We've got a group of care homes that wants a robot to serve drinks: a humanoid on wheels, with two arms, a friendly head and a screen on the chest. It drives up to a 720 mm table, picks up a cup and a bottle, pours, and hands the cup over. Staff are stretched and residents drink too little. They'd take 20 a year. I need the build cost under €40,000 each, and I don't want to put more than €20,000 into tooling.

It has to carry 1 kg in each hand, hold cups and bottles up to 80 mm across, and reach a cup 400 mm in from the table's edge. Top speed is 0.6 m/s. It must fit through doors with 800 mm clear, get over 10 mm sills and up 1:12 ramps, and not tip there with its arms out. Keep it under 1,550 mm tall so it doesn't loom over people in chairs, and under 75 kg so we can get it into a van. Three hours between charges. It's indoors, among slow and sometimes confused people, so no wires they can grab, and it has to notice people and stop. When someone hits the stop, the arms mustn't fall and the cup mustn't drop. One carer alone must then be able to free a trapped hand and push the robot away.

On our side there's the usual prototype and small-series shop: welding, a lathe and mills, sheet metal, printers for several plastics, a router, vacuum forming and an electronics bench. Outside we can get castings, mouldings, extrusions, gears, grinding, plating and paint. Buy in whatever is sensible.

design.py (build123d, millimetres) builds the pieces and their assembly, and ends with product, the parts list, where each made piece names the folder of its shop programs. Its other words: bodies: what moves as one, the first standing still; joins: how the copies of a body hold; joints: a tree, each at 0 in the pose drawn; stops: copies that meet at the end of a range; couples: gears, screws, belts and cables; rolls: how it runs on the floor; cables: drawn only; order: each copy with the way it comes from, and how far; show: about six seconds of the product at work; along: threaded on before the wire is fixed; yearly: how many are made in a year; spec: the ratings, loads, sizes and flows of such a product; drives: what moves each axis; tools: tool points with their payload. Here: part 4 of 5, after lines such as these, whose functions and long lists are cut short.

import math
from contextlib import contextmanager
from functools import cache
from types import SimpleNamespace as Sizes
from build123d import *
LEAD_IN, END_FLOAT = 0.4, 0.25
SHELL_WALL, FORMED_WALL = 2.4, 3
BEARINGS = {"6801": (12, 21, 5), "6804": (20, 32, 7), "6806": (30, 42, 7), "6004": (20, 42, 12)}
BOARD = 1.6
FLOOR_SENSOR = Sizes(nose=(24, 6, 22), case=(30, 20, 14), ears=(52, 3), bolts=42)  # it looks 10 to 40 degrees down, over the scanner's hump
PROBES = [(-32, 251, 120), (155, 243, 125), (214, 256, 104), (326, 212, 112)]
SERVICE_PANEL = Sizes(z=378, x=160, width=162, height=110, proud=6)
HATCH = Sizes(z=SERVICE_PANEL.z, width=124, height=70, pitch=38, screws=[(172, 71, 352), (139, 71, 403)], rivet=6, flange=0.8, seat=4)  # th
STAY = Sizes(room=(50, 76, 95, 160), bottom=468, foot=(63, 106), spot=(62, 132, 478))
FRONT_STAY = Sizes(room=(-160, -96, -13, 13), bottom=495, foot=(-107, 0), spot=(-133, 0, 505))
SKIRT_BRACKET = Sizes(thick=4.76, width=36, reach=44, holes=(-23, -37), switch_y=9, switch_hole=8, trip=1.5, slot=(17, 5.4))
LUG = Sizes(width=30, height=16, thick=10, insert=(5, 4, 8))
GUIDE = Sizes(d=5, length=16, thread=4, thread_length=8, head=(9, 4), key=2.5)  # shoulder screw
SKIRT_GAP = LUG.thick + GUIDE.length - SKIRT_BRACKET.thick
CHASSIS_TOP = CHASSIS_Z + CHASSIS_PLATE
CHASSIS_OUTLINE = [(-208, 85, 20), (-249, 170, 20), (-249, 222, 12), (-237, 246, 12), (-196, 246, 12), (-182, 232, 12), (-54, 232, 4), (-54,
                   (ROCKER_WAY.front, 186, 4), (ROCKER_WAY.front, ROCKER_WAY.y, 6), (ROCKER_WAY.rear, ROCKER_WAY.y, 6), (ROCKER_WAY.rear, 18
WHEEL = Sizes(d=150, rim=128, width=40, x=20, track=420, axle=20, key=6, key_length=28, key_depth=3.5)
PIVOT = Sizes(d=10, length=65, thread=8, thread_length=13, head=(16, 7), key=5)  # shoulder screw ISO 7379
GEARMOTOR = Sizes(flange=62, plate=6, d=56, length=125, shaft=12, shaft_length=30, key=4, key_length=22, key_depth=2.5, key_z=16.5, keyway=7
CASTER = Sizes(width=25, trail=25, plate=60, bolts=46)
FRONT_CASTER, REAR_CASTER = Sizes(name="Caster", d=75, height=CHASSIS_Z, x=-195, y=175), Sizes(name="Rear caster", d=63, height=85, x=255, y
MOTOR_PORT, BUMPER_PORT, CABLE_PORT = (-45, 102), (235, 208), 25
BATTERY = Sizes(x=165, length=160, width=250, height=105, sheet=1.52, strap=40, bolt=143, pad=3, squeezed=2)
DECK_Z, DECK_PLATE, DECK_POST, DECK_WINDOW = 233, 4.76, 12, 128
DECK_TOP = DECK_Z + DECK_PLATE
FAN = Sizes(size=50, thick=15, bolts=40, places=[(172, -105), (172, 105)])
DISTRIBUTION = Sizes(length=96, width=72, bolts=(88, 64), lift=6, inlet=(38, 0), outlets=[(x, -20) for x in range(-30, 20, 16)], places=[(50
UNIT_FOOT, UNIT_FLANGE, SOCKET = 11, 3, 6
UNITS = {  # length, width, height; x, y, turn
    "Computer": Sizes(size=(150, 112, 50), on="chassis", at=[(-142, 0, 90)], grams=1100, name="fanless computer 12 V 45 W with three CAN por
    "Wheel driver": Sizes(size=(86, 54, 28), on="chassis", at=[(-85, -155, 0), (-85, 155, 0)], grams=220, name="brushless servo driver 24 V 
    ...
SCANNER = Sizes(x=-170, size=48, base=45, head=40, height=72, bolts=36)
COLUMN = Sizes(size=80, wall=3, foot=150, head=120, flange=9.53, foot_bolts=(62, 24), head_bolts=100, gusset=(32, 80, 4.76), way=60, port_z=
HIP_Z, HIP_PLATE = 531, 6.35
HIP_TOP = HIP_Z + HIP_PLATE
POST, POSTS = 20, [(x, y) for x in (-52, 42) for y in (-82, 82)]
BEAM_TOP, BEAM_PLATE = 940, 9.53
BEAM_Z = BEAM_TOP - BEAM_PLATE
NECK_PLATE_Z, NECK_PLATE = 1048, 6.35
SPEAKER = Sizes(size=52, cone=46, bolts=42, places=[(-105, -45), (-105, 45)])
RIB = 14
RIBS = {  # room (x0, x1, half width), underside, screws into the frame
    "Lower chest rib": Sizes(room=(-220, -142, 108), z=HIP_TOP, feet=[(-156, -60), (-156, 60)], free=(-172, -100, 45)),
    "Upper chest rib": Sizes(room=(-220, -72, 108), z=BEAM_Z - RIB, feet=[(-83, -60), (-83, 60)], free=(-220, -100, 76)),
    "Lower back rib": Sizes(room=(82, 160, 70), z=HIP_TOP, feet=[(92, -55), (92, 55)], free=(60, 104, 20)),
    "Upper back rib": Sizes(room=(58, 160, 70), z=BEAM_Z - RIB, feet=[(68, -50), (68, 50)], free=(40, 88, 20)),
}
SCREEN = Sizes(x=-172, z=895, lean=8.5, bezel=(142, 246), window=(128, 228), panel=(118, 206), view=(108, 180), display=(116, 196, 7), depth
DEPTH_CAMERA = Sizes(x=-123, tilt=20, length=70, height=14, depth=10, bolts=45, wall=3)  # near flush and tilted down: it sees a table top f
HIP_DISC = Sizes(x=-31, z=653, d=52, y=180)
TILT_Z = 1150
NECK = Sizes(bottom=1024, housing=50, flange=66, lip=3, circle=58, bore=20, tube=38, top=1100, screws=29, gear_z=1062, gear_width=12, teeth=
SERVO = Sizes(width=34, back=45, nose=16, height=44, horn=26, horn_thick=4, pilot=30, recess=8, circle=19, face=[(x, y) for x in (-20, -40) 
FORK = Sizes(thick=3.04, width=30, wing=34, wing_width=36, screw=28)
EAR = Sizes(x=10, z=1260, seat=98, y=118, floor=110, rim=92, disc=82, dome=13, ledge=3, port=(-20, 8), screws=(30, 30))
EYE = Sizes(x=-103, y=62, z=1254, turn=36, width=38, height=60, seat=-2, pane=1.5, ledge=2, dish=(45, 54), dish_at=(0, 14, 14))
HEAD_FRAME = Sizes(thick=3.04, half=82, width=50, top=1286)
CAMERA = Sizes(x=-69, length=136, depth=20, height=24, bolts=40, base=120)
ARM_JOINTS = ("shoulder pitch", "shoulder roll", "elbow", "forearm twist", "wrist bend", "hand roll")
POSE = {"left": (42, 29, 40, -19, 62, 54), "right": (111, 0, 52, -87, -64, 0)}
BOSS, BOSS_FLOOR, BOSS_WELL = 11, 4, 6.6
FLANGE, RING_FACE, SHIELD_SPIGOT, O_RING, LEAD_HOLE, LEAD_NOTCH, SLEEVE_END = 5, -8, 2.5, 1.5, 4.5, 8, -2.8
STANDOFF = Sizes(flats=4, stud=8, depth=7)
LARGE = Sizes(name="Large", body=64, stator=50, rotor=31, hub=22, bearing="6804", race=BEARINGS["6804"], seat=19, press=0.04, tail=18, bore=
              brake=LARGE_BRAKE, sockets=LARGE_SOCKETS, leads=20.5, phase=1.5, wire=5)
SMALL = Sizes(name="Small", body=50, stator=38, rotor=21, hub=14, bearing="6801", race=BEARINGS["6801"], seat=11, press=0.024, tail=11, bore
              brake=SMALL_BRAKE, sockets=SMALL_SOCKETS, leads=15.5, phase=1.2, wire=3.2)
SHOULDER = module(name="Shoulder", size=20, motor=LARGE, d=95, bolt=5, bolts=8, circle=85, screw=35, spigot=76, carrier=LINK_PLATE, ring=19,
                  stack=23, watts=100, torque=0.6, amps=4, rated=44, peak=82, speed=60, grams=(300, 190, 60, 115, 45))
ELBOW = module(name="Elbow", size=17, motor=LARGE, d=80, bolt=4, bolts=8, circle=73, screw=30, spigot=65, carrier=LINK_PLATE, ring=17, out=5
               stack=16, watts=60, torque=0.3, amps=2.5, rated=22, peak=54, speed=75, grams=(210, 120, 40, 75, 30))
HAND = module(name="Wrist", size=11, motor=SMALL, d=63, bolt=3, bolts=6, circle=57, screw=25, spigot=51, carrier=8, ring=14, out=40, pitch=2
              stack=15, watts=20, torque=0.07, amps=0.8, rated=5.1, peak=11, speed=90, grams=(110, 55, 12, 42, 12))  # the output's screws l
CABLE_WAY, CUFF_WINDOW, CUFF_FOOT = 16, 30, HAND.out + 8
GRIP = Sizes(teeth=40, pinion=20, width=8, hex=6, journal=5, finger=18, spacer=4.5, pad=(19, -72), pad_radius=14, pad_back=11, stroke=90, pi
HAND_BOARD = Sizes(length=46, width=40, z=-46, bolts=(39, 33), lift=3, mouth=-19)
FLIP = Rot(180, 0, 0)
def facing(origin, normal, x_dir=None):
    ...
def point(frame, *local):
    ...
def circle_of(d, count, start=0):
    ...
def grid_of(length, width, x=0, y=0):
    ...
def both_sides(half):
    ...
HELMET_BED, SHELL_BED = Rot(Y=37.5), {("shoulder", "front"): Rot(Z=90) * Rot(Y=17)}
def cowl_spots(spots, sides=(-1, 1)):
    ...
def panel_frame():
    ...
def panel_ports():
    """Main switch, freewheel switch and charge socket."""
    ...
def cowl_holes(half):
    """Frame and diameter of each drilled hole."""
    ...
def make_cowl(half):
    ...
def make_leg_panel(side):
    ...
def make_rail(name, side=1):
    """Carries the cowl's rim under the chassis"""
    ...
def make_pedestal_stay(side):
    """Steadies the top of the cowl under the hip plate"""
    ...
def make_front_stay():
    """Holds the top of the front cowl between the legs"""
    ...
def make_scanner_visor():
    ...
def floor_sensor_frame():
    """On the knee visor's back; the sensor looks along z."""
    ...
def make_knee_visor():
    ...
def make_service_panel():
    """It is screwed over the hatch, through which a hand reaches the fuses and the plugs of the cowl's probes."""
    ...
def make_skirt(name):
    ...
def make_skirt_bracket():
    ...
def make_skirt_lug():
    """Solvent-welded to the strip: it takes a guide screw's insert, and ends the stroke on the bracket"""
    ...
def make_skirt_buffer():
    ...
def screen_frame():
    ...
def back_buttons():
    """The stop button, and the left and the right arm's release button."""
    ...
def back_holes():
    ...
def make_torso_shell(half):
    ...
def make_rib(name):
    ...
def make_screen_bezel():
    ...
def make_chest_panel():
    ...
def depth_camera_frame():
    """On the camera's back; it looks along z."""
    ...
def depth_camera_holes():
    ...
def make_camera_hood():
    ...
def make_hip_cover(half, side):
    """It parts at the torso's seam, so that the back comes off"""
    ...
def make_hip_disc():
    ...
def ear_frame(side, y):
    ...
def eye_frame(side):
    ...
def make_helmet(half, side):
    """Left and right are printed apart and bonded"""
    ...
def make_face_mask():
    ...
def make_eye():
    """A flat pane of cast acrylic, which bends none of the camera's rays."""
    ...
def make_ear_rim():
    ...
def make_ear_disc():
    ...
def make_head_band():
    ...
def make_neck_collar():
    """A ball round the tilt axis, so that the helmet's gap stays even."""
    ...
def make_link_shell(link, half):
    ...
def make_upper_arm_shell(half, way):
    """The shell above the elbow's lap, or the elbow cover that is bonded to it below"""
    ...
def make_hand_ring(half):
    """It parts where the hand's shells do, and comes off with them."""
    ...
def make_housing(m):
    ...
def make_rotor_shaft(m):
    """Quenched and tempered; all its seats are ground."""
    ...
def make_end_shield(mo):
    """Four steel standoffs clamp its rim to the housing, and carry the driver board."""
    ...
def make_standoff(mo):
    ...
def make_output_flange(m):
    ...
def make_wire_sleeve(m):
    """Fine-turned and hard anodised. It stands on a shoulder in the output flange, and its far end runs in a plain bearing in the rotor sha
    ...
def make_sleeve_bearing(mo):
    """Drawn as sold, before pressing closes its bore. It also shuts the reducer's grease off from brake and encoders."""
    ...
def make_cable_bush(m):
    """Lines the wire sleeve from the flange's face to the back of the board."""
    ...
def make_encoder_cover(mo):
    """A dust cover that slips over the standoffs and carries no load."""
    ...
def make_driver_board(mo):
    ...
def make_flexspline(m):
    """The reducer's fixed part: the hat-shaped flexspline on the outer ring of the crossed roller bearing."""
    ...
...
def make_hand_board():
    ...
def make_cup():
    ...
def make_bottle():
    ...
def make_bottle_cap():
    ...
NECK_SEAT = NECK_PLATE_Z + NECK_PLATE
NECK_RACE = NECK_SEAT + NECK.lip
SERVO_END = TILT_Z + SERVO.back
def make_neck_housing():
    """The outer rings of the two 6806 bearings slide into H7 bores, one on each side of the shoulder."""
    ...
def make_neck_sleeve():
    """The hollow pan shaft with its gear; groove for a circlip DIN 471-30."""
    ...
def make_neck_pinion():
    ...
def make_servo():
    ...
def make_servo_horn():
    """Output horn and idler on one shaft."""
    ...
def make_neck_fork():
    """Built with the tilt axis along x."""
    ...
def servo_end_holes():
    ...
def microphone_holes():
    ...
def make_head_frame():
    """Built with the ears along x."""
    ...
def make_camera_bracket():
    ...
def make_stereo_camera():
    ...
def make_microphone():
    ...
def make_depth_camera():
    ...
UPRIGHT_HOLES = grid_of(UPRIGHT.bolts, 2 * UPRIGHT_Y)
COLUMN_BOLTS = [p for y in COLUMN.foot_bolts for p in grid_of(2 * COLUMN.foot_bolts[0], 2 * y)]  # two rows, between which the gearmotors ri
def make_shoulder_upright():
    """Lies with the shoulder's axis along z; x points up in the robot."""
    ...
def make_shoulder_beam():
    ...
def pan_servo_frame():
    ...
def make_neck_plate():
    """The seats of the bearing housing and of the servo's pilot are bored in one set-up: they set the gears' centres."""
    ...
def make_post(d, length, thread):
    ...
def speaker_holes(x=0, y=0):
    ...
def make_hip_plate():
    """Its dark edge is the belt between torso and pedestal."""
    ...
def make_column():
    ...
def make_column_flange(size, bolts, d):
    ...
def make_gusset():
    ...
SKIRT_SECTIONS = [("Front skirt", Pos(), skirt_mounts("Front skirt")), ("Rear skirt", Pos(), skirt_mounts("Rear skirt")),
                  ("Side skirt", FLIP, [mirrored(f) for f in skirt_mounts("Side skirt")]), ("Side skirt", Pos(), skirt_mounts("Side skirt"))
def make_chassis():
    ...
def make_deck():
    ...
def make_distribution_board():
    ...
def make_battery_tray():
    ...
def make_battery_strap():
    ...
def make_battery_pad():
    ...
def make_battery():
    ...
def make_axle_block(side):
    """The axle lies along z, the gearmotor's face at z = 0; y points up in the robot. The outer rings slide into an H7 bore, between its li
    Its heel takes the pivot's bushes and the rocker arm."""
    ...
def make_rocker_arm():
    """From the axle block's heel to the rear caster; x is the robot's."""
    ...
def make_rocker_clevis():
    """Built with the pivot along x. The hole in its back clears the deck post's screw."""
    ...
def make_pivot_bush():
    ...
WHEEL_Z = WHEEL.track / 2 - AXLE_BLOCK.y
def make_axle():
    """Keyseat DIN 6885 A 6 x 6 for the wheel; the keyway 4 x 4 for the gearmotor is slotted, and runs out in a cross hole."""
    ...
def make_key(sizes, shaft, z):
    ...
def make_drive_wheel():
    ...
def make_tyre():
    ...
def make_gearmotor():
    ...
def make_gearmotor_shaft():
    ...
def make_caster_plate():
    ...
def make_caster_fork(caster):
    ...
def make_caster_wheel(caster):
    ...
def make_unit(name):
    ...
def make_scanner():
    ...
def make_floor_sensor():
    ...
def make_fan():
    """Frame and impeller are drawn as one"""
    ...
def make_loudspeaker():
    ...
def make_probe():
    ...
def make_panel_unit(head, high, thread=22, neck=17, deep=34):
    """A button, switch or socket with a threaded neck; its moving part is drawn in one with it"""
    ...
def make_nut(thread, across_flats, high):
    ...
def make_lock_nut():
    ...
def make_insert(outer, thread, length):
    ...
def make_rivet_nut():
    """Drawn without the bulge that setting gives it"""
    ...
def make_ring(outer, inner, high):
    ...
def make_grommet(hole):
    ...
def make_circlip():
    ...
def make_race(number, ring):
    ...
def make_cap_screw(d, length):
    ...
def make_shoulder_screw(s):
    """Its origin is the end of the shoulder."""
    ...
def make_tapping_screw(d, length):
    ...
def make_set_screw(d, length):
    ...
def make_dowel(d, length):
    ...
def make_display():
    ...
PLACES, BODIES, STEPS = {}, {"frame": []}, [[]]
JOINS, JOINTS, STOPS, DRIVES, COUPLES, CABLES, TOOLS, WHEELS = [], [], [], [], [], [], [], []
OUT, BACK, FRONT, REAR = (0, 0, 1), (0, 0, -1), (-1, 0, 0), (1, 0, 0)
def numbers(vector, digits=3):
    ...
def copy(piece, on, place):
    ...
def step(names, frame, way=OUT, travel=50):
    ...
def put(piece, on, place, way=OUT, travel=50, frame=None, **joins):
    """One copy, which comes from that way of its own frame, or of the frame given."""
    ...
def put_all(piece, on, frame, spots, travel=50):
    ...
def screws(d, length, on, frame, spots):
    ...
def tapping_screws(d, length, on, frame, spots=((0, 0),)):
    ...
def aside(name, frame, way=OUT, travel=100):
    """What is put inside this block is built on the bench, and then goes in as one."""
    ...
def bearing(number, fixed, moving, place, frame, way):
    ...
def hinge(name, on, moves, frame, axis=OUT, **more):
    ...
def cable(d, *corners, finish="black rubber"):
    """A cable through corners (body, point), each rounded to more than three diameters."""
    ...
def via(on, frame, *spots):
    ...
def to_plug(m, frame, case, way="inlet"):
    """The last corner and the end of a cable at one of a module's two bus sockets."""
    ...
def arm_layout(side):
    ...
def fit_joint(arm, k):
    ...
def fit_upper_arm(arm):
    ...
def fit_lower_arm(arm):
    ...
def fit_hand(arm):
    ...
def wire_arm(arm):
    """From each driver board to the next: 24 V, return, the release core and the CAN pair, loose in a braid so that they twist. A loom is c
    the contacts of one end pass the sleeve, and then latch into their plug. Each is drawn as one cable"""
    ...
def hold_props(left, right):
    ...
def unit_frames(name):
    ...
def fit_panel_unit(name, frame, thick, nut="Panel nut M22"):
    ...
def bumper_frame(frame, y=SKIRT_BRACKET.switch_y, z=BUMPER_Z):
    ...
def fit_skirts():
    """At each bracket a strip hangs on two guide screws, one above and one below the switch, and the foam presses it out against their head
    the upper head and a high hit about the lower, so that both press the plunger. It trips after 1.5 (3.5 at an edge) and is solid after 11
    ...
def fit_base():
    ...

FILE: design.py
def fit_cowl():
    for half, way in (("front", FRONT), ("rear", REAR)):
        with aside(f"{half} cowl", Pos(), way, 300 if half == "front" else 530):
            cowl = put(f"{half.capitalize()} cowl", "frame", Pos())
            if half == "front":
                put("Scanner visor", "frame", Pos(), FRONT, glue=cowl)
                put("Knee visor", "frame", Pos(), FRONT, glue=cowl)
                put("Floor sensor", "frame", floor_sensor_frame(), BACK)
                tapping_screws(2.9, 9.5, "frame", floor_sensor_frame() * Pos(Z=-FLOOR_SENSOR.ears[1]) * FLIP, circle_of(FLOOR_SENSOR.bolts, 2))
                for side, s in (("Left", -1), ("Right", 1)):
                    put(f"{side} leg panel", "frame", Pos(), (-0.6, s * 0.48, 0.64), 80, glue=cowl)
            else:
                for frame in cowl_spots(PROBES):
                    put("Ultrasonic probe", "frame", frame * Pos(Z=0.1), glue=cowl)
                for frame in cowl_spots(HATCH.screws):
                    put("Rivet nut M4", "frame", frame * Pos(Z=0.05), crimp=cowl)
    for frame in (f for half in ("front", "rear") for f, d in cowl_holes(half) if d == 4):
        tapping_screws(3.5, 13, "frame", frame)
    with aside("service panel", panel_frame(), OUT, 60):  # the probes' leads and its own are plugged through the hatch before it goes on
        put("Service panel", "frame", Pos())
        for name, port in zip(("Main switch", "Freewheel switch", "Charge socket"), panel_ports()):
            fit_panel_unit(name, port, SERVICE_PANEL.proud)
    for frame in cowl_spots(HATCH.screws):
        screws(4, 12, "frame", frame * Pos(Z=HATCH.seat), [(0, 0)])


# ---------------------------------------------------------------- torso, neck and head
def fit_torso_frame(arms):
    hips = Pos(Z=HIP_TOP)
    with aside("hips", Pos()):
        put("Hip plate", "frame", Pos(Z=HIP_Z))
        put_all("Torso post", "frame", hips, POSTS)
        screws(6, 20, "frame", Pos(Z=HIP_Z) * FLIP, POSTS)
        for side in ("Left", "Right"):
            put(f"{side} pedestal stay", "frame", Pos(), BACK)
        put("Front stay", "frame", Pos(), BACK)
        tapping_screws(3.5, 16, "frame", hips, [*both_sides([STAY.foot]), FRONT_STAY.foot])
        put_all("Loudspeaker", "frame", hips, SPEAKER.places)
        screws(3, 8, "frame", hips * Pos(Z=2), [p for place in SPEAKER.places for p in speaker_holes(*place)])
    corners = grid_of(COLUMN.head_bolts, COLUMN.head_bolts)
    screws(6, 25, "frame", hips, corners)
    put_all("Nut M6", "frame", Pos(Z=HIP_Z - COLUMN.flange) * FLIP, corners, 15)
    with aside("shoulders", Pos()):
        put("Shoulder beam", "frame", Pos(Z=BEAM_Z))
        for arm in arms:
            put("Shoulder upright", "frame", arm.modules[0] * Pos(Z=SHOULDER.mount), REAR)
        screws(6, 20, "frame", Pos(Z=BEAM_Z) * FLIP, UPRIGHT_HOLES)
    screws(6, 20, "frame", Pos(Z=BEAM_TOP), POSTS)
    for arm in arms:
        fit_joint(arm, 0)
    seat, servo = Pos(Z=NECK_SEAT), pan_servo_frame()
    with aside("neck", Pos()):
        put("Neck plate", "frame", Pos(Z=NECK_PLATE_Z))
        put("Neck housing", "frame", seat)
        screws(3, 8, "frame", Pos(Z=NECK_RACE), circle_of(NECK.circle, 4, 45))
        with aside("neck shaft", Pos()):  # each bearing is pressed on by its inner ring, with the sleeve's top on the anvil
            sleeve = put("Neck sleeve", "neck", Pos(Z=NECK_RACE))
            upper = bearing("6806", "frame", "neck", Pos(Z=NECK_RACE - BEARINGS["6806"][2]), Pos(), BACK)
        lower = bearing("6806", "frame", "neck", Pos(Z=NECK.bottom), Pos(), BACK)
        JOINS.extend([inner, sleeve, "press"] for _, inner in (upper, lower))
        put("Circlip", "neck", Pos(Z=NECK.bottom - END_FLOAT - 1.55), BACK, 15)
        drive = copy("Neck servo", "frame", servo), copy("Neck servo horn", "neck pinion", servo)
        step(drive, servo, BACK)
        screws(3, 12, "frame", servo * Pos(Z=NECK_PLATE), SERVO.face)
        pinion = put("Neck pinion", "neck pinion", servo * Pos(Z=SERVO.horn_thick))
        screws(3, 25, "neck pinion", Pos(NECK.teeth, 0, NECK.gear_z + NECK.gear_width), circle_of(SERVO.circle, 4, 45))
    screws(6, 16, "frame", seat, UPRIGHT_HOLES)
    hinge("neck pan", "frame", "neck", seat, range=[-60, 60])
    hinge("neck pinion", "frame", "neck pinion", servo * Pos(Z=-10))
    COUPLES.append({"follows": "neck pinion", "drive": "neck pan", "ratio": -1, "between": [pinion, sleeve]})
    DRIVES.append({"joint": "neck pan", "by": list(drive), "rated": 2.7, "peak": 8, "speed": 60, "brake": False})


def fit_torso_shells():
    face, camera = screen_frame(), depth_camera_frame()
    with aside("chest", Pos(), FRONT, 330):
        chest = put("Chest shell", "frame", Pos())
        for rib in ("Lower chest rib", "Upper chest rib"):
            put(rib, "frame", Pos(), REAR, 200, glue=chest)
        with aside("screen", Pos(), FRONT):
            bezel = put("Screen bezel", "frame", Pos(), glue=chest)
            put("Display", "frame", face * Pos(Z=-5 - SCREEN.display[2] / 2), BACK, glue=bezel)
            put("Chest panel", "frame", face * Pos(Z=-2), glue=bezel)
        with aside("depth camera", Pos(), FRONT):
            put("Camera hood", "frame", Pos(), glue=chest)
            put("Depth camera", "frame", camera, FRONT, 30, Pos())
            screws(3, 8, "frame", camera * Pos(Z=-DEPTH_CAMERA.wall) * FLIP, depth_camera_holes())
    for half in ("chest", "back"):
        for level in ("Lower", "Upper"):
            rib = RIBS[f"{level} {half} rib"]
            if half == "back":
                put(f"{level} back rib", "frame", Pos(), REAR)
            put_all("Screw M4x20", "frame", Pos(Z=rib.z + RIB) if level == "Lower" else Pos(Z=rib.z) * FLIP, rib.feet)
    with aside("back", Pos(), REAR, 200):
        back = put("Back shell", "frame", Pos())
        for side, s in (("Left", -1), ("Right", 1)):
            put(f"{side} rear hip cover", "frame", Pos(), (0, s, 0), 70, glue=back)
        for name, button in zip(("Stop button", "Release button", "Release button"), back_buttons()):
            fit_panel_unit(name, button * Pos(Z=0.05), FORMED_WALL + 0.5)
    for frame in (f for f, d in back_holes() if d == 4):
        tapping_screws(3.5, 13, "frame", frame)
    for side, s in (("Left", -1), ("Right", 1)):
        cover = put(f"{side} hip cover", "frame", Pos(), (0, s, 0), 20, glue=chest)
        put("Hip disc", "frame", facing((HIP_DISC.x, s * (HIP_DISC.y - 2), HIP_DISC.z), (0, s, 0)), OUT, 20, glue=cover)


def bond_helmet(half):
    left = put(f"Left {half} helmet", "head", HELMET_BED.inverse())
    return {-1: left, 1: put(f"Right {half} helmet", "head", HELMET_BED.inverse(), (0, 1, 0), 20, glue=left)}


def fit_head():
    neck, t = Pos(Z=NECK.top + FORK.thick), HEAD_FRAME.thick
    put("Neck fork", "neck", Pos(Z=NECK.top) * Rot(Z=90))
    screws(3, 10, "neck", neck, circle_of(NECK.screws, 4, 45))
    servo = facing((0, SERVO.height / 2, TILT_Z), (0, 1, 0), BACK)
    drive = copy("Neck servo", "head", servo), copy("Neck servo horn", "neck", servo)
    step(drive, Pos())
    for side in (-1, 1):
        screws(3, 6, "neck", facing((0, side * (SERVO.height / 2 + SERVO.horn_thick + FORK.thick), TILT_Z), (0, side, 0), REAR), circle_of(SERVO.circle, 4, 45))
    put("Neck collar", "neck", Pos(Z=TILT_Z), OUT, 100)
    screws(3, 6, "neck", neck * Pos(Z=SHELL_WALL), [(-FORK.screw, 0), (FORK.screw, 0)])
    base = Pos(Z=SERVO_END + t)
    put("Head frame", "head", Pos(Z=SERVO_END) * Rot(Z=-90))
    put("Camera bracket", "head", base)
    screws(3, 10, "head", base * Pos(Z=t), servo_end_holes())
    camera = facing((CAMERA.x, 0, EYE.z), FRONT, (0, 1, 0))
    put("Stereo camera", "head", camera)
    screws(3, 8, "head", camera * Pos(Z=-t) * FLIP, [(-CAMERA.bolts / 2, 0), (CAMERA.bolts / 2, 0)])
    ears = base * Pos(Y=-microphone_holes()[0][1])
    put("Microphone array", "head", ears)
    screws(3, 6, "head", ears * Pos(Z=3), [(x, 0) for x, _ in microphone_holes()])
    with aside("helmet", Pos(), FRONT, 130):
        helmet = bond_helmet("front")
        with aside("face", Pos(), (-0.6, 0, -0.8)):
            face = put("Face", "head", Pos(), glue=helmet[-1])
            for side in (-1, 1):
                put("Eye", "head", eye_frame(side) * Pos(Z=EYE.seat - EYE.pane), BACK, 40, glue=face)
        band = put("Head band", "head", Pos(), (-0.6, 0, 0.8), 120, glue=helmet[-1])
        JOINS.extend([piece, helmet[1], "glue"] for piece in (face, band))
    with aside("rear helmet", Pos(), REAR):
        bond_helmet("rear")
    for side in (-1, 1):
        put_all("Screw M3x8", "head", ear_frame(side, HEAD_FRAME.half + BOSS_FLOOR), grid_of(*EAR.screws))
        put("Ear rim", "head", ear_frame(side, EAR.floor), glue=helmet[side])
        put("Ear disc", "head", ear_frame(side, EAR.floor + EAR.ledge))
        tapping_screws(2.9, 13, "head", ear_frame(side, EAR.floor + BOSS_FLOOR), [(EAR.port[0], 0)])
    hinge("neck tilt", "neck", "head", Pos(Z=TILT_Z), (0, 1, 0), range=[-20, 20])
    DRIVES.append({"joint": "neck tilt", "by": list(drive), "rated": 3, "peak": 9, "speed": 45, "brake": False})


# ---------------------------------------------------------------- looms of the base, torso and head
LOGIC_RAIL, DRIVE_RAIL, RED = 0, 1, {"finish": "red plastic"}


def socket(name, along=0, number=0, beside=0):
    """A socket on top of a bought unit."""
    return point(unit_frames(name)[number], along, beside, UNITS[name].size[2] + SOCKET)


def terminal(board, way):
    """Way 0 is a distribution board's inlet, 1 to 4 are its fused outlets."""
    d = DISTRIBUTION
    return Vector(*d.places[board], DECK_TOP + d.lift + BOARD) + Vector([d.inlet, *d.outlets][way])


def lead(d, start, height, end, *between, **finish):
    """A lead that rises from one socket to that height, runs level, and drops into another."""
    start, end = Vector(start), Vector(end)
    cable(d, *via("frame", Pos(), start, (start.X, start.Y, height), *((x, y, height) for x, y in between), (end.X, end.Y, height), end), **finish)


def run(d, *spots, **finish):
    cable(d, *via("frame", Pos(), *spots), **finish)


def above(spot, z):
    return (spot.X, spot.Y, z)


def service_loop(d, port, x, height, end, *between, **finish):
    """A plugged lead of the service panel, with the slack to draw the panel out of its hatch."""
    start, turned = point(port, 0, 0, -34), point(port, 0, 0, -74)
    run(d, start, turned, above(turned, 430), (x, turned.Y, 430), (x, turned.Y, height), *((*spot, height) for spot in between), *[above(end, height)] * (height > end.Z), end, **finish)


def wire_supply():
    """Past the distribution boards each cable holds both poles"""
    switch, freewheel, charge = panel_ports()
    pack = Vector(BATTERY.x - BATTERY.length / 2 - SOCKET, 93, CHASSIS_TOP + BATTERY.sheet + 68)
    fuse_in, fuse_out = socket("Main fuse", -12), socket("Main fuse", 12)
    run(6, pack + (0, -7, 0), (55, 86, pack.Z), (55, 40, pack.Z), (55, 40, 262), (52, 0, 288), above(fuse_in, 288), fuse_in, **RED)
    for board, x, y, z in ((DRIVE_RAIL, 46, 50, 4), (LOGIC_RAIL, 60, -50, -4)):
        minus = terminal(board, 0) + (0, -7, 0)
        run(5, pack + (0, 0, z), (x, 93, pack.Z + z), (x, y, pack.Z + z), (x, y, 296), above(minus, 296), minus)
    service_loop(4, charge, 56, pack.Z, pack + (0, 7, 0), (30, 100), **RED)
    service_loop(6, switch * Pos(X=4), 56, 310, fuse_out, **RED)
    service_loop(6, switch * Pos(X=-4), 56, 310, socket("Contactor", 12), **RED)
    service_loop(5, switch * Pos(Y=5), 64, 318, terminal(LOGIC_RAIL, 0), **RED)
    service_loop(3, freewheel * Pos(X=-4), 64, 300, terminal(LOGIC_RAIL, 3), (56, -60), **RED)
    lead(6, socket("Contactor", -12), 304, socket("Contactor", 12, 1), **RED)
    lead(6, socket("Contactor", -12, 1), 306, terminal(DRIVE_RAIL, 0), **RED)
    lead(2.5, socket("Contactor", 17, 1), 330, socket("Precharge relay", -8), (70, -78), **RED)
    for along, way, end in ((-12, (-54, -46), socket("Precharge relay", 8)), (12, (52, -32), socket("Contactor", -17, 1))):
        resistor = socket("Precharge resistor", along)
        run(2.5, resistor, above(resistor, 205), (*way, 205), (*way, 296), above(end, 296), end, **RED)
    chopper, rail = socket("Brake chopper", -10), terminal(DRIVE_RAIL, 0) + (0, -3, 0)
    run(4, chopper, above(chopper, 205), (30, 56, 205), (30, 56, 302), above(rail, 302), rail, **RED)
    lead(4, terminal(LOGIC_RAIL, 1), 284, socket("Converter 12 V", 18), **RED)
    lead(3, terminal(LOGIC_RAIL, 2), 290, socket("Converter 5 V", 18), (-56, -60), (-56, 60), **RED)
    lead(5, socket("Release battery", 14), 272, terminal(LOGIC_RAIL, 1) + (0, 40, 0), **RED)  # it rises before the deck's edge
    lead(3, socket("Converter 5 V", -18), 312, socket("Base controller", 40), **RED)


def wire_stop_circuit(arms):
    _, freewheel, charge = panel_ports()
    relay, port = lambda along: socket("Safety relay", along, beside=-3), COLUMN.port_z
    lead(3, terminal(LOGIC_RAIL, 4), 296, relay(-41), **RED)
    service_loop(3, freewheel * Pos(X=4), 64, 322, relay(10), (56, 56), (-56, 56))
    service_loop(3, charge * Pos(Y=-5), 70, 326, relay(15), (50, 60), (-56, 60))
    lead(3, relay(20), 300, socket("Base controller", 31), (-56, 62), (140, 62), finish="green plastic")
    run(3, (SCANNER.x, -SCANNER.size / 2, 260), (SCANNER.x, -42, 260), (SCANNER.x + 8, -42, 282), above(relay(-20), 282), relay(-20))
    for k, s in enumerate((-1, 1)):
        lead(3, relay(27 * s), 296, socket("Contactor", 0, k), (-56, 52 * s))
        enable = socket("Wheel driver", -32, k)
        run(3, enable, above(enable, 196), (-48, s * 58, 196), (-48, s * 58, 290), above(relay(34 * s), 290), relay(34 * s))
        for n, stem in enumerate(bumper_frame(f) for _, _, frames in SKIRT_SECTIONS for f in frames if (f.position.Y > 1) == (s > 0)):
            start, behind, under, inlet = point(stem, 0, 2, -9.5), point(stem, 0, 0, -SKIRT_BRACKET.reach), 97, socket("Safety relay", s * (4 + 4 * n), beside=3)
            if start.X > 0:  # behind the rocker and up beside it
                hole = (BUMPER_PORT[0], s * (BUMPER_PORT[1] + 3 * (n % 2) - 1.5))
                way = [above(start, under), *[(298, s * 202, under)] * (start.X > REAR_CASTER.x), (*hole, under), (*hole, 135), (75, s * 172, 150), (60, s * 120, 218)]
            else:
                hole = (MOTOR_PORT[0] - 7, s * (MOTOR_PORT[1] + 2.5 * n - 5))
                toe = stem.position.X < CHASSIS_OUTLINE[0][0] - 20  # its lead goes round the caster
                way = [above(start, 86), (-215, s * 235, 86), (-170, s * 215, under)] if toe else [above(start, 86), above(behind, 86)]
                way += [(*hole, under), (*hole, 218)]
            run(2, start, *way, (-20 - 3 * n, s * 56, 218), (-20 - 3 * n, s * 56, 280), (-60, s * 56, 280), above(inlet, 280), inlet)
    lead(3, socket("Safety relay", -41, beside=3), 288, socket("Precharge relay"))
    sensor = point(floor_sensor_frame(), 0, 0, -FLOOR_SENSOR.case[2])
    run(3, sensor, above(relay(0), sensor.Z), relay(0))
    (button, *releases), servo = back_buttons(), point(pan_servo_frame(), -30, 0, -SERVO.height)
    for s, arm, release in zip((-1, 1), arms, releases):
        outlet, x = terminal(LOGIC_RAIL, 3), 1.5 * s - 3
        run(2.5, outlet, above(outlet, port - 6), (x, -74, port - 6), (x, -22, port - 6), (24, s * 10, 850), (24, s * 40, 952), point(release, 0, -4, -52), point(release, 0, -4, -34), **RED)
        run_down = via("frame", Pos(), point(release, 0, 4, -34), point(release, 0, 4, -56), (20, s * 34, 956), (20, s * 30, 905), (0, s * 52, 905))
        cable(2.5, *run_down, *to_plug(SHOULDER, arm.modules[0] * Pos(Y=4), "frame"), **RED)
    run(4, relay(-8), above(relay(-8), port - 3), (-56, -70, port - 3), (5, -70, port - 3), (5, -28, port - 3), (18, 0, 840), point(button, 0, 0, -70), point(button, 0, 0, -34), finish="yellow plastic")
    run(3, relay(-14), above(relay(-14), port + 4), (-56, -66, port + 4), (-4, -66, port + 4), (-4, -28, port + 4), (8, -4, 970), above(servo, 970), servo, **RED)


def wire_body(arms):
    """The ties that hold the looms every 100 and beside each plug are not drawn"""
    port = COLUMN.port_z
    for k, (x, y) in enumerate(FAN.places):
        lead(3, socket("Base controller", 70 * k - 35), 282, (x - 20, y * 0.81, DECK_TOP + FAN.thick))
    ports = [socket("Computer", along) for along in range(-60, 61, 12)]
    run(4, socket("Converter 12 V", -18), above(socket("Converter 12 V", -18), 282), (-54, -54, 282), (-54, -54, 200), above(ports[0], 200), ports[0], **RED)
    run(3, ports[10], above(ports[10], 200), (-54, 54, 200), (-54, 54, 290), (140, 58, 290), above(socket("Base controller", 27), 290), socket("Base controller", 27))
    run(4, ports[9], above(ports[9], 215), (-165, 62, 215), (-165, 62, 260), (-165, SCANNER.size / 2, 260))
    for k, s in enumerate((-1, 1)):
        power, bus, motor = (socket("Wheel driver", along, k) for along in (8, -20, 30))
        outlet = terminal(DRIVE_RAIL, 3 + k)
        run(5, outlet, above(outlet, 280), (52, s * 52, 280), (52, s * 52, 215), (20, s * 100, 190), above(power, 175), power, **RED)
        run(3, bus, above(bus, 190), (58, s * 59, 190), (58, s * 59, 292), (140, s * 59, 292), above(socket("Base controller", s * 22), 292), socket("Base controller", s * 22))
        x, y = MOTOR_PORT[0], s * MOTOR_PORT[1]
        cable(6, *via("frame", Pos(), motor, above(motor, 172), (x, y, 172)), *via(f"{arms[k].side} rocker", Pos(Z=WHEEL.d / 2), (x, y), (WHEEL.x - GEARMOTOR.d / 2 + 2, y)))
        for n, probe in enumerate(cowl_spots(PROBES, (s,))):  # these leads lie along the rear cowl, and come off with it
            back, inlet = point(probe, 0, 0, -18), socket("Base controller", s * (2 + 4 * n))
            run(1.6, point(probe, 0, 0, -12), back, above(back, 156), (240, s * 205, 165 + 2 * n), (232, s * (138 + 2 * n), 255), (215, s * (66 + 2 * n), 286), above(inlet, 286), inlet)
    for k, arm in enumerate(arms):
        s, outlet = 2 * k - 1, terminal(DRIVE_RAIL, 1 + k)
        run_up = [outlet, above(outlet, port + 5 * s), (6 * s, 70, port + 5 * s), (6 * s, s * 18, port + 5 * s), (0, s * 18, 860)]
        cable(LARGE.wire, *via("frame", Pos(), *run_up), *to_plug(SHOULDER, arm.modules[0], "frame"), **RED)
    riser = lambda n, y, z: [ports[n], above(ports[n], 222), (-60, y, 222), (-60, y, port + z), (-14 - z, y, port + z)]
    for k, arm in enumerate(arms):
        plug = arm.modules[0] * Pos(Y=-4)
        cable(2.5, *via("frame", Pos(), *riser(2 + 6 * k, 16 * k - 8, 0), (-14, 16 * k - 8, 860)), *to_plug(SHOULDER, plug, "frame"), finish="green plastic")
    run(4, *riser(3, -3, 6), (-20, -3, 840), point(screen_frame(), 3, -40, -50), point(screen_frame(), 3, -40, -5 - SCREEN.display[2]))
    run(4, *riser(7, 3, 6), (-20, 3, 985), (-66, 3, 1010), point(depth_camera_frame(), 0, 0, -42), depth_camera_frame().position)
    for k, (x, y) in enumerate(SPEAKER.places):
        run(3, *riser(4 + 2 * k, 6 * k - 3, 0), (-14, 6 * k - 3, 585), (x, y, 585), (x, y, HIP_TOP + 26))
    servo = point(pan_servo_frame(), -30, 0, -SERVO.height)
    run(2.5, *riser(1, -6, -6), (-8, -6, 960), above(servo + (0, -8, 0), 960), servo + (0, -8, 0), finish="green plastic")
    trunk = [*via("frame", Pos(), *riser(5, 0, -6), (-8, 0, 960), (0, 0, 1005)), *via("neck", Pos(), (0, 0, 1080), (0, 0, 1119), (31, 0, 1124)), *via("head", Pos(), (44, 0, 1185), (44, 0, 1228))]
    cable(4, *trunk, *via("head", Pos(), (-20, 45, EYE.z), (CAMERA.x, 45, EYE.z)))
    cable(3, *via("head", Pos(), (CAMERA.x, -50, EYE.z), (0, -50, EYE.z), (0, -50, SERVO_END + HEAD_FRAME.thick + 9)))
    cable(3, *via("frame", Pos(), servo + (8, 0, 0), above(servo + (8, 0, 0), 985), (4, 3, 985)), *via("neck", Pos(), (4, 3, 1080), (4, 3, 1120), (-32, 3, 1124)), *via("head", Pos(), (-32, 3, 1178), (-SERVO.width / 2, 3, 1178)))


ARMS = [arm_layout(side) for side in POSE]
fit_base()
fit_torso_frame(ARMS)
fit_cowl()
fit_skirts()
for each in ARMS:
    fit_upper_arm(each)
fit_torso_shells()
fit_head()
for each in ARMS:
    fit_lower_arm(each)
    fit_hand(each)
    wire_arm(each)
wire_supply()
wire_stop_circuit(ARMS)
wire_body(ARMS)
hold_props(*ARMS)


def copies(name, piece):
    return [place * piece for place in PLACES[name]]


if __name__ == "__main__":
    assembly = Compound(children=[
        *copies("Front cowl", make_cowl("front")),  # Front cowl
        *copies("Rear cowl", make_cowl("rear")),  # Rear cowl
        *copies("Chest shell", make_torso_shell("chest")),  # Chest shell
        *copies("Back shell", make_torso_shell("back")),  # Back shell
        *copies("Left leg panel", make_leg_panel(-1)),  # Left leg panel
        *copies("Left front helmet", make_helmet("front", -1)),  # Left front helmet
        *copies("Left rear helmet", make_helmet("rear", -1)),  # Left rear helmet
        *copies("Left toe rail", make_rail("Toe rail", -1)),  # Left toe rail
        *copies("Left side rail", make_rail("Side rail", -1)),  # Left side rail
        *copies("Left pedestal stay", make_pedestal_stay(-1)),  # Left pedestal stay
        *copies("Left hip cover", make_hip_cover("chest", -1)),  # Left hip cover
        *copies("Left rear hip cover", make_hip_cover("back", -1)),  # Left rear hip cover
        *copies("Right leg panel", make_leg_panel(1)),  # Right leg panel
        *copies("Right front helmet", make_helmet("front", 1)),  # Right front helmet
        *copies("Right rear helmet", make_helmet("rear", 1)),  # Right rear helmet
        *copies("Right toe rail", make_rail("Toe rail", 1)),  # Right toe rail
        *copies("Right side rail", make_rail("Side rail", 1)),  # Right side rail
        *copies("Right pedestal stay", make_pedestal_stay(1)),  # Right pedestal stay
        *copies("Right hip cover", make_hip_cover("chest", 1)),  # Right hip cover
        *copies("Right rear hip cover", make_hip_cover("back", 1)),  # Right rear hip cover
        *copies("Front stay", make_front_stay()),  # Front stay
        *copies("Hand front ring", make_hand_ring("front")),  # Hand front ring
        *copies("Hand rear ring", make_hand_ring("rear")),  # Hand rear ring
        *copies("Battery pad", make_battery_pad()),  # Battery pad
        *copies("Tail rail", make_rail("Tail rail")),  # Tail rail
        *copies("Lower chest rib", make_rib("Lower chest rib")),  # Lower chest rib
        *copies("Upper chest rib", make_rib("Upper chest rib")),  # Upper chest rib
        *copies("Lower back rib", make_rib("Lower back rib")),  # Lower back rib
        *copies("Upper back rib", make_rib("Upper back rib")),  # Upper back rib
        *copies("Scanner visor", make_scanner_visor()),  # Scanner visor
        *copies("Knee visor", make_knee_visor()),  # Knee visor
        *copies("Service panel", make_service_panel()),  # Service panel
        *copies("Screen bezel", make_screen_bezel()),  # Screen bezel
        *copies("Camera hood", make_camera_hood()),  # Camera hood
        *copies("Hip disc", make_hip_disc()),  # Hip disc
        *copies("Ear rim", make_ear_rim()),  # Ear rim
        *copies("Ear disc", make_ear_disc()),  # Ear disc
        *copies("Head band", make_head_band()),  # Head band
        *copies("Neck collar", make_neck_collar()),  # Neck collar
        *copies("Finger", make_finger()),  # Finger
        *copies("Thumb", make_finger(thumb=True)),  # Thumb
        *copies("Face", make_face_mask()),  # Face
        *copies("Eye", make_eye()),  # Eye
        *copies("Upper arm front shell", make_upper_arm_shell("front", 1)),  # Upper arm front shell
        *copies("Elbow front cover", make_upper_arm_shell("front", -1)),  # Elbow front cover
        *copies("Shoulder front shell", make_link_shell("shoulder", "front")),  # Shoulder front shell
        *copies("Forearm front shell", make_link_shell("forearm", "front")),  # Forearm front shell
        *copies("Cuff front shell", make_link_shell("cuff", "front")),  # Cuff front shell
        *copies("Wrist front shell", make_link_shell("wrist", "front")),  # Wrist front shell
        *copies("Hand front shell", make_link_shell("hand", "front")),  # Hand front shell
        *copies("Upper arm rear shell", make_upper_arm_shell("rear", 1)),  # Upper arm rear shell
        *copies("Elbow rear cover", make_upper_arm_shell("rear", -1)),  # Elbow rear cover
        *copies("Shoulder rear shell", make_link_shell("shoulder", "rear")),  # Shoulder rear shell
        *copies("Forearm rear shell", make_link_shell("forearm", "rear")),  # Forearm rear shell
        *copies("Cuff rear shell", make_link_shell("cuff", "rear")),  # Cuff rear shell
        *copies("Wrist rear shell", make_link_shell("wrist", "rear")),  # Wrist rear shell
        *copies("Hand rear shell", make_link_shell("hand", "rear")),  # Hand rear shell
        *copies("Front skirt", make_skirt("Front skirt")),  # Front skirt
        *copies("Side skirt", make_skirt("Side skirt")),  # Side skirt
        *copies("Rear skirt", make_skirt("Rear skirt")),  # Rear skirt
        *copies("Skirt bracket", make_skirt_bracket()),  # Skirt bracket
        *copies("Skirt lug", make_skirt_lug()),  # Skirt lug
        *copies("Skirt buffer", make_skirt_buffer()),  # Skirt buffer
        *copies("Chest panel", make_chest_panel()),  # Chest panel
        *copies("Finger pad", make_finger_pad()),  # Finger pad
        *copies("Chassis plate", make_chassis()),  # Chassis plate
        *copies("Battery tray", make_battery_tray()),  # Battery tray
        *copies("Battery strap", make_battery_strap()),  # Battery strap
        *copies("Deck", make_deck()),  # Deck
        *copies("Deck post", make_post(DECK_POST, DECK_Z - CHASSIS_TOP, 5)),  # Deck post
        *copies("Torso post", make_post(POST, BEAM_Z - HIP_TOP, 6)),  # Torso post
        *copies("Left axle block", make_axle_block(-1)),  # Left axle block
        *copies("Right axle block", make_axle_block(1)),  # Right axle block
        *copies("Rocker arm", make_rocker_arm()),  # Rocker arm
        *copies("Rocker clevis", make_rocker_clevis()),  # Rocker clevis
        *copies("Axle", make_axle()),  # Axle
        *copies("Column", make_column()),  # Column

        *copies("Column foot", make_column_flange(COLUMN.foot, COLUMN_BOLTS, 8)),  # Column foot
        *copies("Column head", make_column_flange(COLUMN.head, grid_of(COLUMN.head_bolts, COLUMN.head_bolts), 6)),  # Column head
        *copies("Gusset", make_gusset()),  # Gusset
        *copies("Shoulder beam", make_shoulder_beam()),  # Shoulder beam
        *copies("Neck plate", make_neck_plate()),  # Neck plate
        *copies("Hip plate", make_hip_plate()),  # Hip plate
        *copies("Shoulder upright", make_shoulder_upright()),  # Shoulder upright
        *copies("Neck housing", make_neck_housing()),  # Neck housing
        *copies("Neck sleeve", make_neck_sleeve()),  # Neck sleeve
        *copies("Neck pinion", make_neck_pinion()),  # Neck pinion
        *copies("Neck fork", make_neck_fork()),  # Neck fork
        *copies("Head frame", make_head_frame()),  # Head frame
        *copies("Camera bracket", make_camera_bracket()),  # Camera bracket
        *copies("Shoulder yoke", make_bracket("shoulder")),  # Shoulder yoke
        *copies("Forearm bracket", make_bracket("forearm")),  # Forearm bracket
        *copies("Cuff bracket", make_bracket("cuff")),  # Cuff bracket
        *copies("Wrist bracket", make_bracket("wrist")),  # Wrist bracket
        *copies("Upper arm link", make_upper_arm_link()),  # Upper arm link
        *copies("Palm", make_palm()),  # Palm
        *copies("Finger shaft", make_finger_shaft()),  # Finger shaft
        *copies("Finger gear", make_finger_gear()),  # Finger gear
        *copies("Grip pinion", make_grip_pinion()),  # Grip pinion
        *copies("Hand board", make_hand_board()),  # Hand board
        *copies("Distribution board", make_distribution_board()),  # Distribution board
        *copies("Logic board", make_distribution_board()),  # Logic board
        *copies("Shoulder housing", make_housing(SHOULDER)),  # Shoulder housing
        *copies("Shoulder rotor shaft", make_rotor_shaft(SHOULDER)),  # Shoulder rotor shaft
        *copies("Shoulder output flange", make_output_flange(SHOULDER)),  # Shoulder output flange
        *copies("Shoulder wire sleeve", make_wire_sleeve(SHOULDER)),  # Shoulder wire sleeve
        *copies("Shoulder flexspline", make_flexspline(SHOULDER)),  # Shoulder flexspline
        *copies("Shoulder circular spline", make_circular_spline(SHOULDER)),  # Shoulder circular spline
        *copies("Shoulder wave generator", make_wave_generator(SHOULDER)),  # Shoulder wave generator
        *copies("Shoulder stator", make_stator(SHOULDER)),  # Shoulder stator
        *copies("Shoulder rotor", make_rotor(SHOULDER)),  # Shoulder rotor
        *copies("Shoulder lip seal", make_lip_seal(SHOULDER)),  # Shoulder lip seal
        *copies("Shoulder cable bush", make_cable_bush(SHOULDER)),  # Shoulder cable bush
        *copies("Shoulder O-ring", make_o_ring(SHOULDER)),  # Shoulder O-ring
        *copies("Elbow housing", make_housing(ELBOW)),  # Elbow housing
        *copies("Elbow rotor shaft", make_rotor_shaft(ELBOW)),  # Elbow rotor shaft
        *copies("Elbow output flange", make_output_flange(ELBOW)),  # Elbow output flange
        *copies("Elbow wire sleeve", make_wire_sleeve(ELBOW)),  # Elbow wire sleeve
        *copies("Elbow flexspline", make_flexspline(ELBOW)),  # Elbow flexspline
        *copies("Elbow circular spline", make_circular_spline(ELBOW)),  # Elbow circular spline
        *copies("Elbow wave generator", make_wave_generator(ELBOW)),  # Elbow wave generator
        *copies("Elbow stator", make_stator(ELBOW)),  # Elbow stator
        *copies("Elbow rotor", make_rotor(ELBOW)),  # Elbow rotor
        *copies("Elbow lip seal", make_lip_seal(ELBOW)),  # Elbow lip seal
        *copies("Elbow cable bush", make_cable_bush(ELBOW)),  # Elbow cable bush
        *copies("Elbow O-ring", make_o_ring(ELBOW)),  # Elbow O-ring
        *copies("Wrist housing", make_housing(HAND)),  # Wrist housing
        *copies("Wrist rotor shaft", make_rotor_shaft(HAND)),  # Wrist rotor shaft
        *copies("Wrist output flange", make_output_flange(HAND)),  # Wrist output flange
        *copies("Wrist wire sleeve", make_wire_sleeve(HAND)),  # Wrist wire sleeve
        *copies("Wrist flexspline", make_flexspline(HAND)),  # Wrist flexspline
        *copies("Wrist circular spline", make_circular_spline(HAND)),  # Wrist circular spline
        *copies("Wrist wave generator", make_wave_generator(HAND)),  # Wrist wave generator
        *copies("Wrist stator", make_stator(HAND)),  # Wrist stator
        *copies("Wrist rotor", make_rotor(HAND)),  # Wrist rotor
        *copies("Wrist lip seal", make_lip_seal(HAND)),  # Wrist lip seal
        *copies("Wrist cable bush", make_cable_bush(HAND)),  # Wrist cable bush
        *copies("Wrist O-ring", make_o_ring(HAND)),  # Wrist O-ring
        *copies("Large end shield", make_end_shield(LARGE)),  # Large end shield
        *copies("Large encoder cover", make_encoder_cover(LARGE)),  # Large encoder cover
        *copies("Large driver board", make_driver_board(LARGE)),  # Large driver board
        *copies("Large motor encoder", make_motor_encoder(LARGE)),  # Large motor encoder
        *copies("Large output encoder", make_output_encoder(LARGE)),  # Large output encoder
        *copies("Small end shield", make_end_shield(SMALL)),  # Small end shield
        *copies("Small encoder cover", make_encoder_cover(SMALL)),  # Small encoder cover
        *copies("Small driver board", make_driver_board(SMALL)),  # Small driver board
        *copies("Small motor encoder", make_motor_encoder(SMALL)),  # Small motor encoder
        *copies("Small output encoder", make_output_encoder(SMALL)),  # Small output encoder
        *copies("Large standoff", make_standoff(LARGE)),  # Large standoff
        *copies("Small standoff", make_standoff(SMALL)),  # Small standoff
        *copies("Large sleeve bearing", make_sleeve_bearing(LARGE)),  # Large sleeve bearing
        *copies("Small sleeve bearing", make_sleeve_bearing(SMALL)),  # Small sleeve bearing
        *copies("Brake", make_brake(LARGE)),  # Brake
        *copies("Brake disc", make_brake_disc(LARGE)),  # Brake disc
        *copies("Wrist brake", make_brake(SMALL)),  # Wrist brake
        *copies("Wrist brake disc", make_brake_disc(SMALL)),  # Wrist brake disc
        *copies("Bearing 6801 outer", make_race("6801", "outer")),  # Bearing 6801 outer
        *copies("Bearing 6801 inner", make_race("6801", "inner")),  # Bearing 6801 inner
        *copies("Bearing 6804 outer", make_race("6804", "outer")),  # Bearing 6804 outer
        *copies("Bearing 6804 inner", make_race("6804", "inner")),  # Bearing 6804 inner
        *copies("Bearing 6004 outer", make_race("6004", "outer")),  # Bearing 6004 outer
        *copies("Bearing 6004 inner", make_race("6004", "inner")),  # Bearing 6004 inner
        *copies("Bearing 6806 outer", make_race("6806", "outer")),  # Bearing 6806 outer
        *copies("Bearing 6806 inner", make_race("6806", "inner")),  # Bearing 6806 inner
        *copies("Circlip", make_circlip()),  # Circlip
        *copies("Neck servo", make_servo()),  # Neck servo
        *copies("Neck servo horn", make_servo_horn()),  # Neck servo horn
        *copies("Grip motor", make_grip_motor()),  # Grip motor
        *copies("Grip motor shaft", make_grip_motor_shaft()),  # Grip motor shaft
        *copies("Finger bush", make_finger_bush()),  # Finger bush
        *copies("Wheel gearmotor", make_gearmotor()),  # Wheel gearmotor
        *copies("Wheel gearmotor shaft", make_gearmotor_shaft()),  # Wheel gearmotor shaft
        *copies("Drive wheel", make_drive_wheel()),  # Drive wheel
        *copies("Tyre", make_tyre()),  # Tyre
        *copies("Link grommet", make_grommet(CABLE_WAY)),  # Link grommet
        *copies("Guide screw", make_shoulder_screw(GUIDE)),  # Guide screw
        *copies("Insert M4", make_insert(*LUG.insert)),  # Insert M4
        *copies("Pivot screw", make_shoulder_screw(PIVOT)),  # Pivot screw
        *copies("Pivot bush", make_pivot_bush()),  # Pivot bush
        *copies("Lock nut M8", make_lock_nut()),  # Lock nut M8
        *copies("Nut M8", make_nut(8, 13, 6.8)),  # Nut M8
        *copies("Cable grommet", make_grommet(CABLE_PORT)),  # Cable grommet
        *copies("Large lead grommet", make_ring(LEAD_HOLE - 0.1, LEAD_HOLE - 1.1, SHIELD_SPIGOT + LARGE.shield)),  # Large lead grommet
        *copies("Small lead grommet", make_ring(LEAD_HOLE - 0.1, LEAD_HOLE - 1.1, SHIELD_SPIGOT + SMALL.shield)),  # Small lead grommet
        *copies("Wheel key", make_key(WHEEL, WHEEL.axle, WHEEL_Z)),  # Wheel key
        *copies("Axle key", make_key(GEARMOTOR, GEARMOTOR.shaft, GEARMOTOR.key_z)),  # Axle key
        *copies("Wheel washer", make_ring(30, 6.6, 2)),  # Wheel washer
        *copies("Caster plate", make_caster_plate()),  # Caster plate
        *copies("Caster fork", make_caster_fork(FRONT_CASTER)),  # Caster fork
        *copies("Caster wheel", make_caster_wheel(FRONT_CASTER)),  # Caster wheel
        *copies("Rear caster plate", make_caster_plate()),  # Rear caster plate
        *copies("Rear caster fork", make_caster_fork(REAR_CASTER)),  # Rear caster fork
        *copies("Rear caster wheel", make_caster_wheel(REAR_CASTER)),  # Rear caster wheel
        *copies("Battery", make_battery()),  # Battery
        *copies("Computer", make_unit("Computer")),  # Computer
        *copies("Wheel driver", make_unit("Wheel driver")),  # Wheel driver
        *copies("Base controller", make_unit("Base controller")),  # Base controller
        *copies("Converter 12 V", make_unit("Converter 12 V")),  # Converter 12 V
        *copies("Converter 5 V", make_unit("Converter 5 V")),  # Converter 5 V
        *copies("Safety relay", make_unit("Safety relay")),  # Safety relay
        *copies("Contactor", make_unit("Contactor")),  # Contactor
        *copies("Main fuse", make_unit("Main fuse")),  # Main fuse
        *copies("Precharge resistor", make_unit("Precharge resistor")),  # Precharge resistor
        *copies("Precharge relay", make_unit("Precharge relay")),  # Precharge relay
        *copies("Brake chopper", make_unit("Brake chopper")),  # Brake chopper
        *copies("Release battery", make_unit("Release battery")),  # Release battery
        *copies("Laser scanner", make_scanner()),  # Laser scanner
        *copies("Floor sensor", make_floor_sensor()),  # Floor sensor
        *copies("Fan", make_fan()),  # Fan
        *copies("Loudspeaker", make_loudspeaker()),  # Loudspeaker
        *copies("Ultrasonic probe", make_probe()),  # Ultrasonic probe
        *copies("Stop button", make_panel_unit(40, 24)),  # Stop button
        *copies("Main switch", make_panel_unit(28, 5)),  # Main switch
        *copies("Charge socket", make_panel_unit(27, 4)),  # Charge socket
        *copies("Release button", make_panel_unit(25, 3)),  # Release button
        *copies("Freewheel switch", make_panel_unit(25, 5)),  # Freewheel switch
        *copies("Rivet nut M4", make_rivet_nut()),  # Rivet nut M4
        *copies("Bumper switch", make_panel_unit(6, SKIRT_GAP - SKIRT_BRACKET.trip, SKIRT_BRACKET.switch_hole, 8, 11)),  # Bumper switch
        *copies("Panel nut M22", make_nut(22, 27, 4)),  # Panel nut M22
        *copies("Panel nut M8", make_nut(8, 11, 3)),  # Panel nut M8
        *copies("Nut M6", make_nut(6, 10, 5.2)),  # Nut M6
        *copies("Display", make_display()),  # Display
        *copies("Depth camera", make_depth_camera()),  # Depth camera
        *copies("Stereo camera", make_stereo_camera()),  # Stereo camera
        *copies("Microphone array", make_microphone()),  # Microphone array
        *copies("Finger spacer", make_ring(12, 7.2, GRIP.spacer)),  # Finger spacer
        *copies("Spacer 3", make_ring(5, 2.7, HAND_BOARD.lift)),  # Spacer 3
        *copies("Spacer 6", make_ring(6, 3.2, DISTRIBUTION.lift)),  # Spacer 6
        *copies("Cup", make_cup()),  # Cup
        *copies("Bottle", make_bottle()),  # Bottle
        *copies("Bottle cap", make_bottle_cap()),  # Bottle cap
        *copies("Dowel 3x12", make_dowel(3, 12)),  # Dowel 3x12
        *copies("Dowel 4x12", make_dowel(4, 12)),  # Dowel 4x12
        *copies("Dowel 4x40", make_dowel(4, 40)),  # Dowel 4x40
        *copies("Dowel 5x12", make_dowel(5, 12)),  # Dowel 5x12
        *copies("Screw M2.5x6", make_cap_screw(2.5, 6)),  # Screw M2.5x6
        *copies("Screw M2.5x8", make_cap_screw(2.5, 8)),  # Screw M2.5x8
        *copies("Screw M2.5x16", make_cap_screw(2.5, 16)),  # Screw M2.5x16
        *copies("Screw M2.5x20", make_cap_screw(2.5, 20)),  # Screw M2.5x20
        *copies("Screw M3x6", make_cap_screw(3, 6)),  # Screw M3x6
        *copies("Screw M3x8", make_cap_screw(3, 8)),  # Screw M3x8
        *copies("Screw M3x10", make_cap_screw(3, 10)),  # Screw M3x10
        *copies("Screw M3x12", make_cap_screw(3, 12)),  # Screw M3x12
        *copies("Screw M3x16", make_cap_screw(3, 16)),  # Screw M3x16
        *copies("Screw M3x20", make_cap_screw(3, 20)),  # Screw M3x20
        *copies("Screw M3x25", make_cap_screw(3, 25)),  # Screw M3x25
        *copies("Screw M4x8", make_cap_screw(4, 8)),  # Screw M4x8
        *copies("Screw M4x10", make_cap_screw(4, 10)),  # Screw M4x10
        *copies("Screw M4x12", make_cap_screw(4, 12)),  # Screw M4x12
        *copies("Screw M4x20", make_cap_screw(4, 20)),  # Screw M4x20
        *copies("Screw M4x30", make_cap_screw(4, 30)),  # Screw M4x30
        *copies("Screw M5x12", make_cap_screw(5, 12)),  # Screw M5x12
        *copies("Screw M5x16", make_cap_screw(5, 16)),  # Screw M5x16
        *copies("Screw M5x25", make_cap_screw(5, 25)),  # Screw M5x25
        *copies("Screw M5x35", make_cap_screw(5, 35)),  # Screw M5x35
        *copies("Screw M6x10", make_cap_screw(6, 10)),  # Screw M6x10
        *copies("Screw M6x12", make_cap_screw(6, 12)),  # Screw M6x12
        *copies("Screw M6x16", make_cap_screw(6, 16)),  # Screw M6x16
        *copies("Screw M6x20", make_cap_screw(6, 20)),  # Screw M6x20
        *copies("Screw M6x25", make_cap_screw(6, 25)),  # Screw M6x25
        *copies("Screw M8x25", make_cap_screw(8, 25)),  # Screw M8x25
        *copies("Set screw M4x5", make_set_screw(4, 5)),  # Set screw M4x5
        *copies("Tapping screw 2.9x9.5", make_tapping_screw(2.9, 9.5)),  # Tapping screw 2.9x9.5
        *copies("Tapping screw 2.9x13", make_tapping_screw(2.9, 13)),  # Tapping screw 2.9x13
        *copies("Tapping screw 2.9x16", make_tapping_screw(2.9, 16)),  # Tapping screw 2.9x16
        *copies("Tapping screw 2.9x19", make_tapping_screw(2.9, 19)),  # Tapping screw 2.9x19
        *copies("Tapping screw 3.5x13", make_tapping_screw(3.5, 13)),  # Tapping screw 3.5x13
        *copies("Tapping screw 3.5x16", make_tapping_screw(3.5, 16)),  # Tapping screw 3.5x16
        *copies("Tapping screw 3.5x25", make_tapping_screw(3.5, 25)),  # Tapping screw 3.5x25
    ])

PALE, WHITE, GREY, DARK, BLACK, ORANGE = "#d9d8cc paint", "#ecebe4 paint", "#7f807a paint", "#4f504c paint", "#1c1d20 paint", "#e6a621 paint"
RAW, METAL, BOARD_GREEN = "grey plastic", "aluminium", "green plastic"
CLEAR, TINTED = "clear", "#8fa6b8 clear"
ALLOY, SHEET, STEEL, SHAFT, ROTOR_STEEL = "aluminium 6061-T6", "aluminium 5052-H32", "mild steel S235", "steel C45", "alloy steel 42CrMo4"
PITCH = {2.5: 0.45, 3: 0.5, 4: 0.7, 5: 0.8, 6: 1, 8: 1.25}
SERVO_NAME = "bus servo 24 V, spur gears 200:1, 3 Nm rated, 9 Nm at stall, with horn and idler"
GRIP_MOTOR_NAME = "self-locking worm-geared motor 24 V 5 W, 1.5 Nm at 9 rpm, with encoder"
WHEEL_MOTOR_NAME = "brushless motor with planetary gearhead, 24 V 100 W, 30:1, with brake and encoder"
WHEEL_NAME = "drive wheel 150 x 40, urethane tyre on an aluminium hub, keyed bore 20"
BOTTLE_UPRIGHT = (-29, 22, -18, 168, -23, 40)
CASTER_NAME, REAR_CASTER_NAME = (f"swivel castor {caster.d} x {CASTER.width}" for caster in (FRONT_CASTER, REAR_CASTER))


def made(name, material, finish):
    return {"folder": name.lower().replace(" ", "_"), "material": material, "finish": finish}


def bought(name, **more):
    return {"bought": name, **more}


def tapped(frame, spots, d, depth, pitch=None):
    return [{"male": False, "d": d, "pitch": pitch or PITCH[d], "from": numbers(point(frame, *p)), "to": numbers(point(frame, *p, -depth))} for p in spots]


def neck_thread(d, length, pitch=1):
    return [{"male": True, "d": d, "pitch": pitch, "from": [0, 0, 0], "to": [0, 0, -length]}]


def reducer_part(m, part, **more):
    return bought(f"strain wave reducer size {m.size}, 100:1, hollow, with crossed roller bearing", material="steel", finish="steel", grams=m.grams[part], **more)


def motor_part(m, part, finish):
    return bought(f"frameless brushless motor {m.motor.stator} x {m.stack}, 24 V {m.watts} W, {m.torque} Nm at {m.amps} A", finish=finish, grams=m.grams[part])


def brake_part(brake, part, finish):
    return bought(f"spring-applied brake 24 V {brake.watts} W, {brake.torque} Nm", finish=finish, grams=brake.grams[part])


def standoff_part(mo, grams):
    threads = neck_thread(2.5, STANDOFF.stud, PITCH[2.5]) + tapped(Pos(Z=mo.standoff), [(0, 0)], 2.5, STANDOFF.depth)
    return bought(f"hexagon standoff M2.5 x {mo.standoff}, male and female", material="steel", finish="zinc steel", grams=grams, threads=threads)


def shoulder_screw(s, grams):
    return bought(f"shoulder screw {s.d} x {s.length}, thread M{s.thread}", material="steel", finish="blackened steel", grams=grams, threads=neck_thread(s.thread, s.thread_length, PITCH[s.thread]))


def cased_unit(name):
    return bought(UNITS[name].name, finish="dark grey paint", grams=UNITS[name].grams)


def parents_first(joints):
    parent = {joint["moves"]: joint["on"] for joint in joints}
    depth = lambda on: 0 if on == "frame" else 1 + depth(parent[on])
    return sorted(joints, key=lambda joint: depth(joint["on"]))


def arm_move(side, *angles):
    return {f"{side} {joint}": angle for joint, angle in zip(ARM_JOINTS, angles)}


product = {
    "name": "Wheeled two-arm care robot",
    "yearly": 20,
    "pieces": {
        "Front cowl": made("Front cowl", "ABS", PALE),
        "Rear cowl": made("Rear cowl", "ABS", PALE),
        "Chest shell": made("Chest shell", "ABS", PALE),
        "Back shell": made("Back shell", "ABS", PALE),
        "Left leg panel": made("Left leg panel", "ABS", GREY),
        "Left front helmet": made("Left front helmet", "resin", GREY),
        "Left rear helmet": made("Left rear helmet", "resin", GREY),
        "Left toe rail": made("Left toe rail", "resin", RAW),
        "Left side rail": made("Left side rail", "resin", RAW),
        "Left pedestal stay": made("Left pedestal stay", "resin", RAW),
        "Left hip cover": made("Left hip cover", "resin", DARK),
        "Left rear hip cover": made("Left rear hip cover", "resin", DARK),
        "Right leg panel": made("Right leg panel", "ABS", GREY),
        "Right front helmet": made("Right front helmet", "resin", GREY),
        "Right rear helmet": made("Right rear helmet", "resin", GREY),
        "Right toe rail": made("Right toe rail", "resin", RAW),
        "Right side rail": made("Right side rail", "resin", RAW),
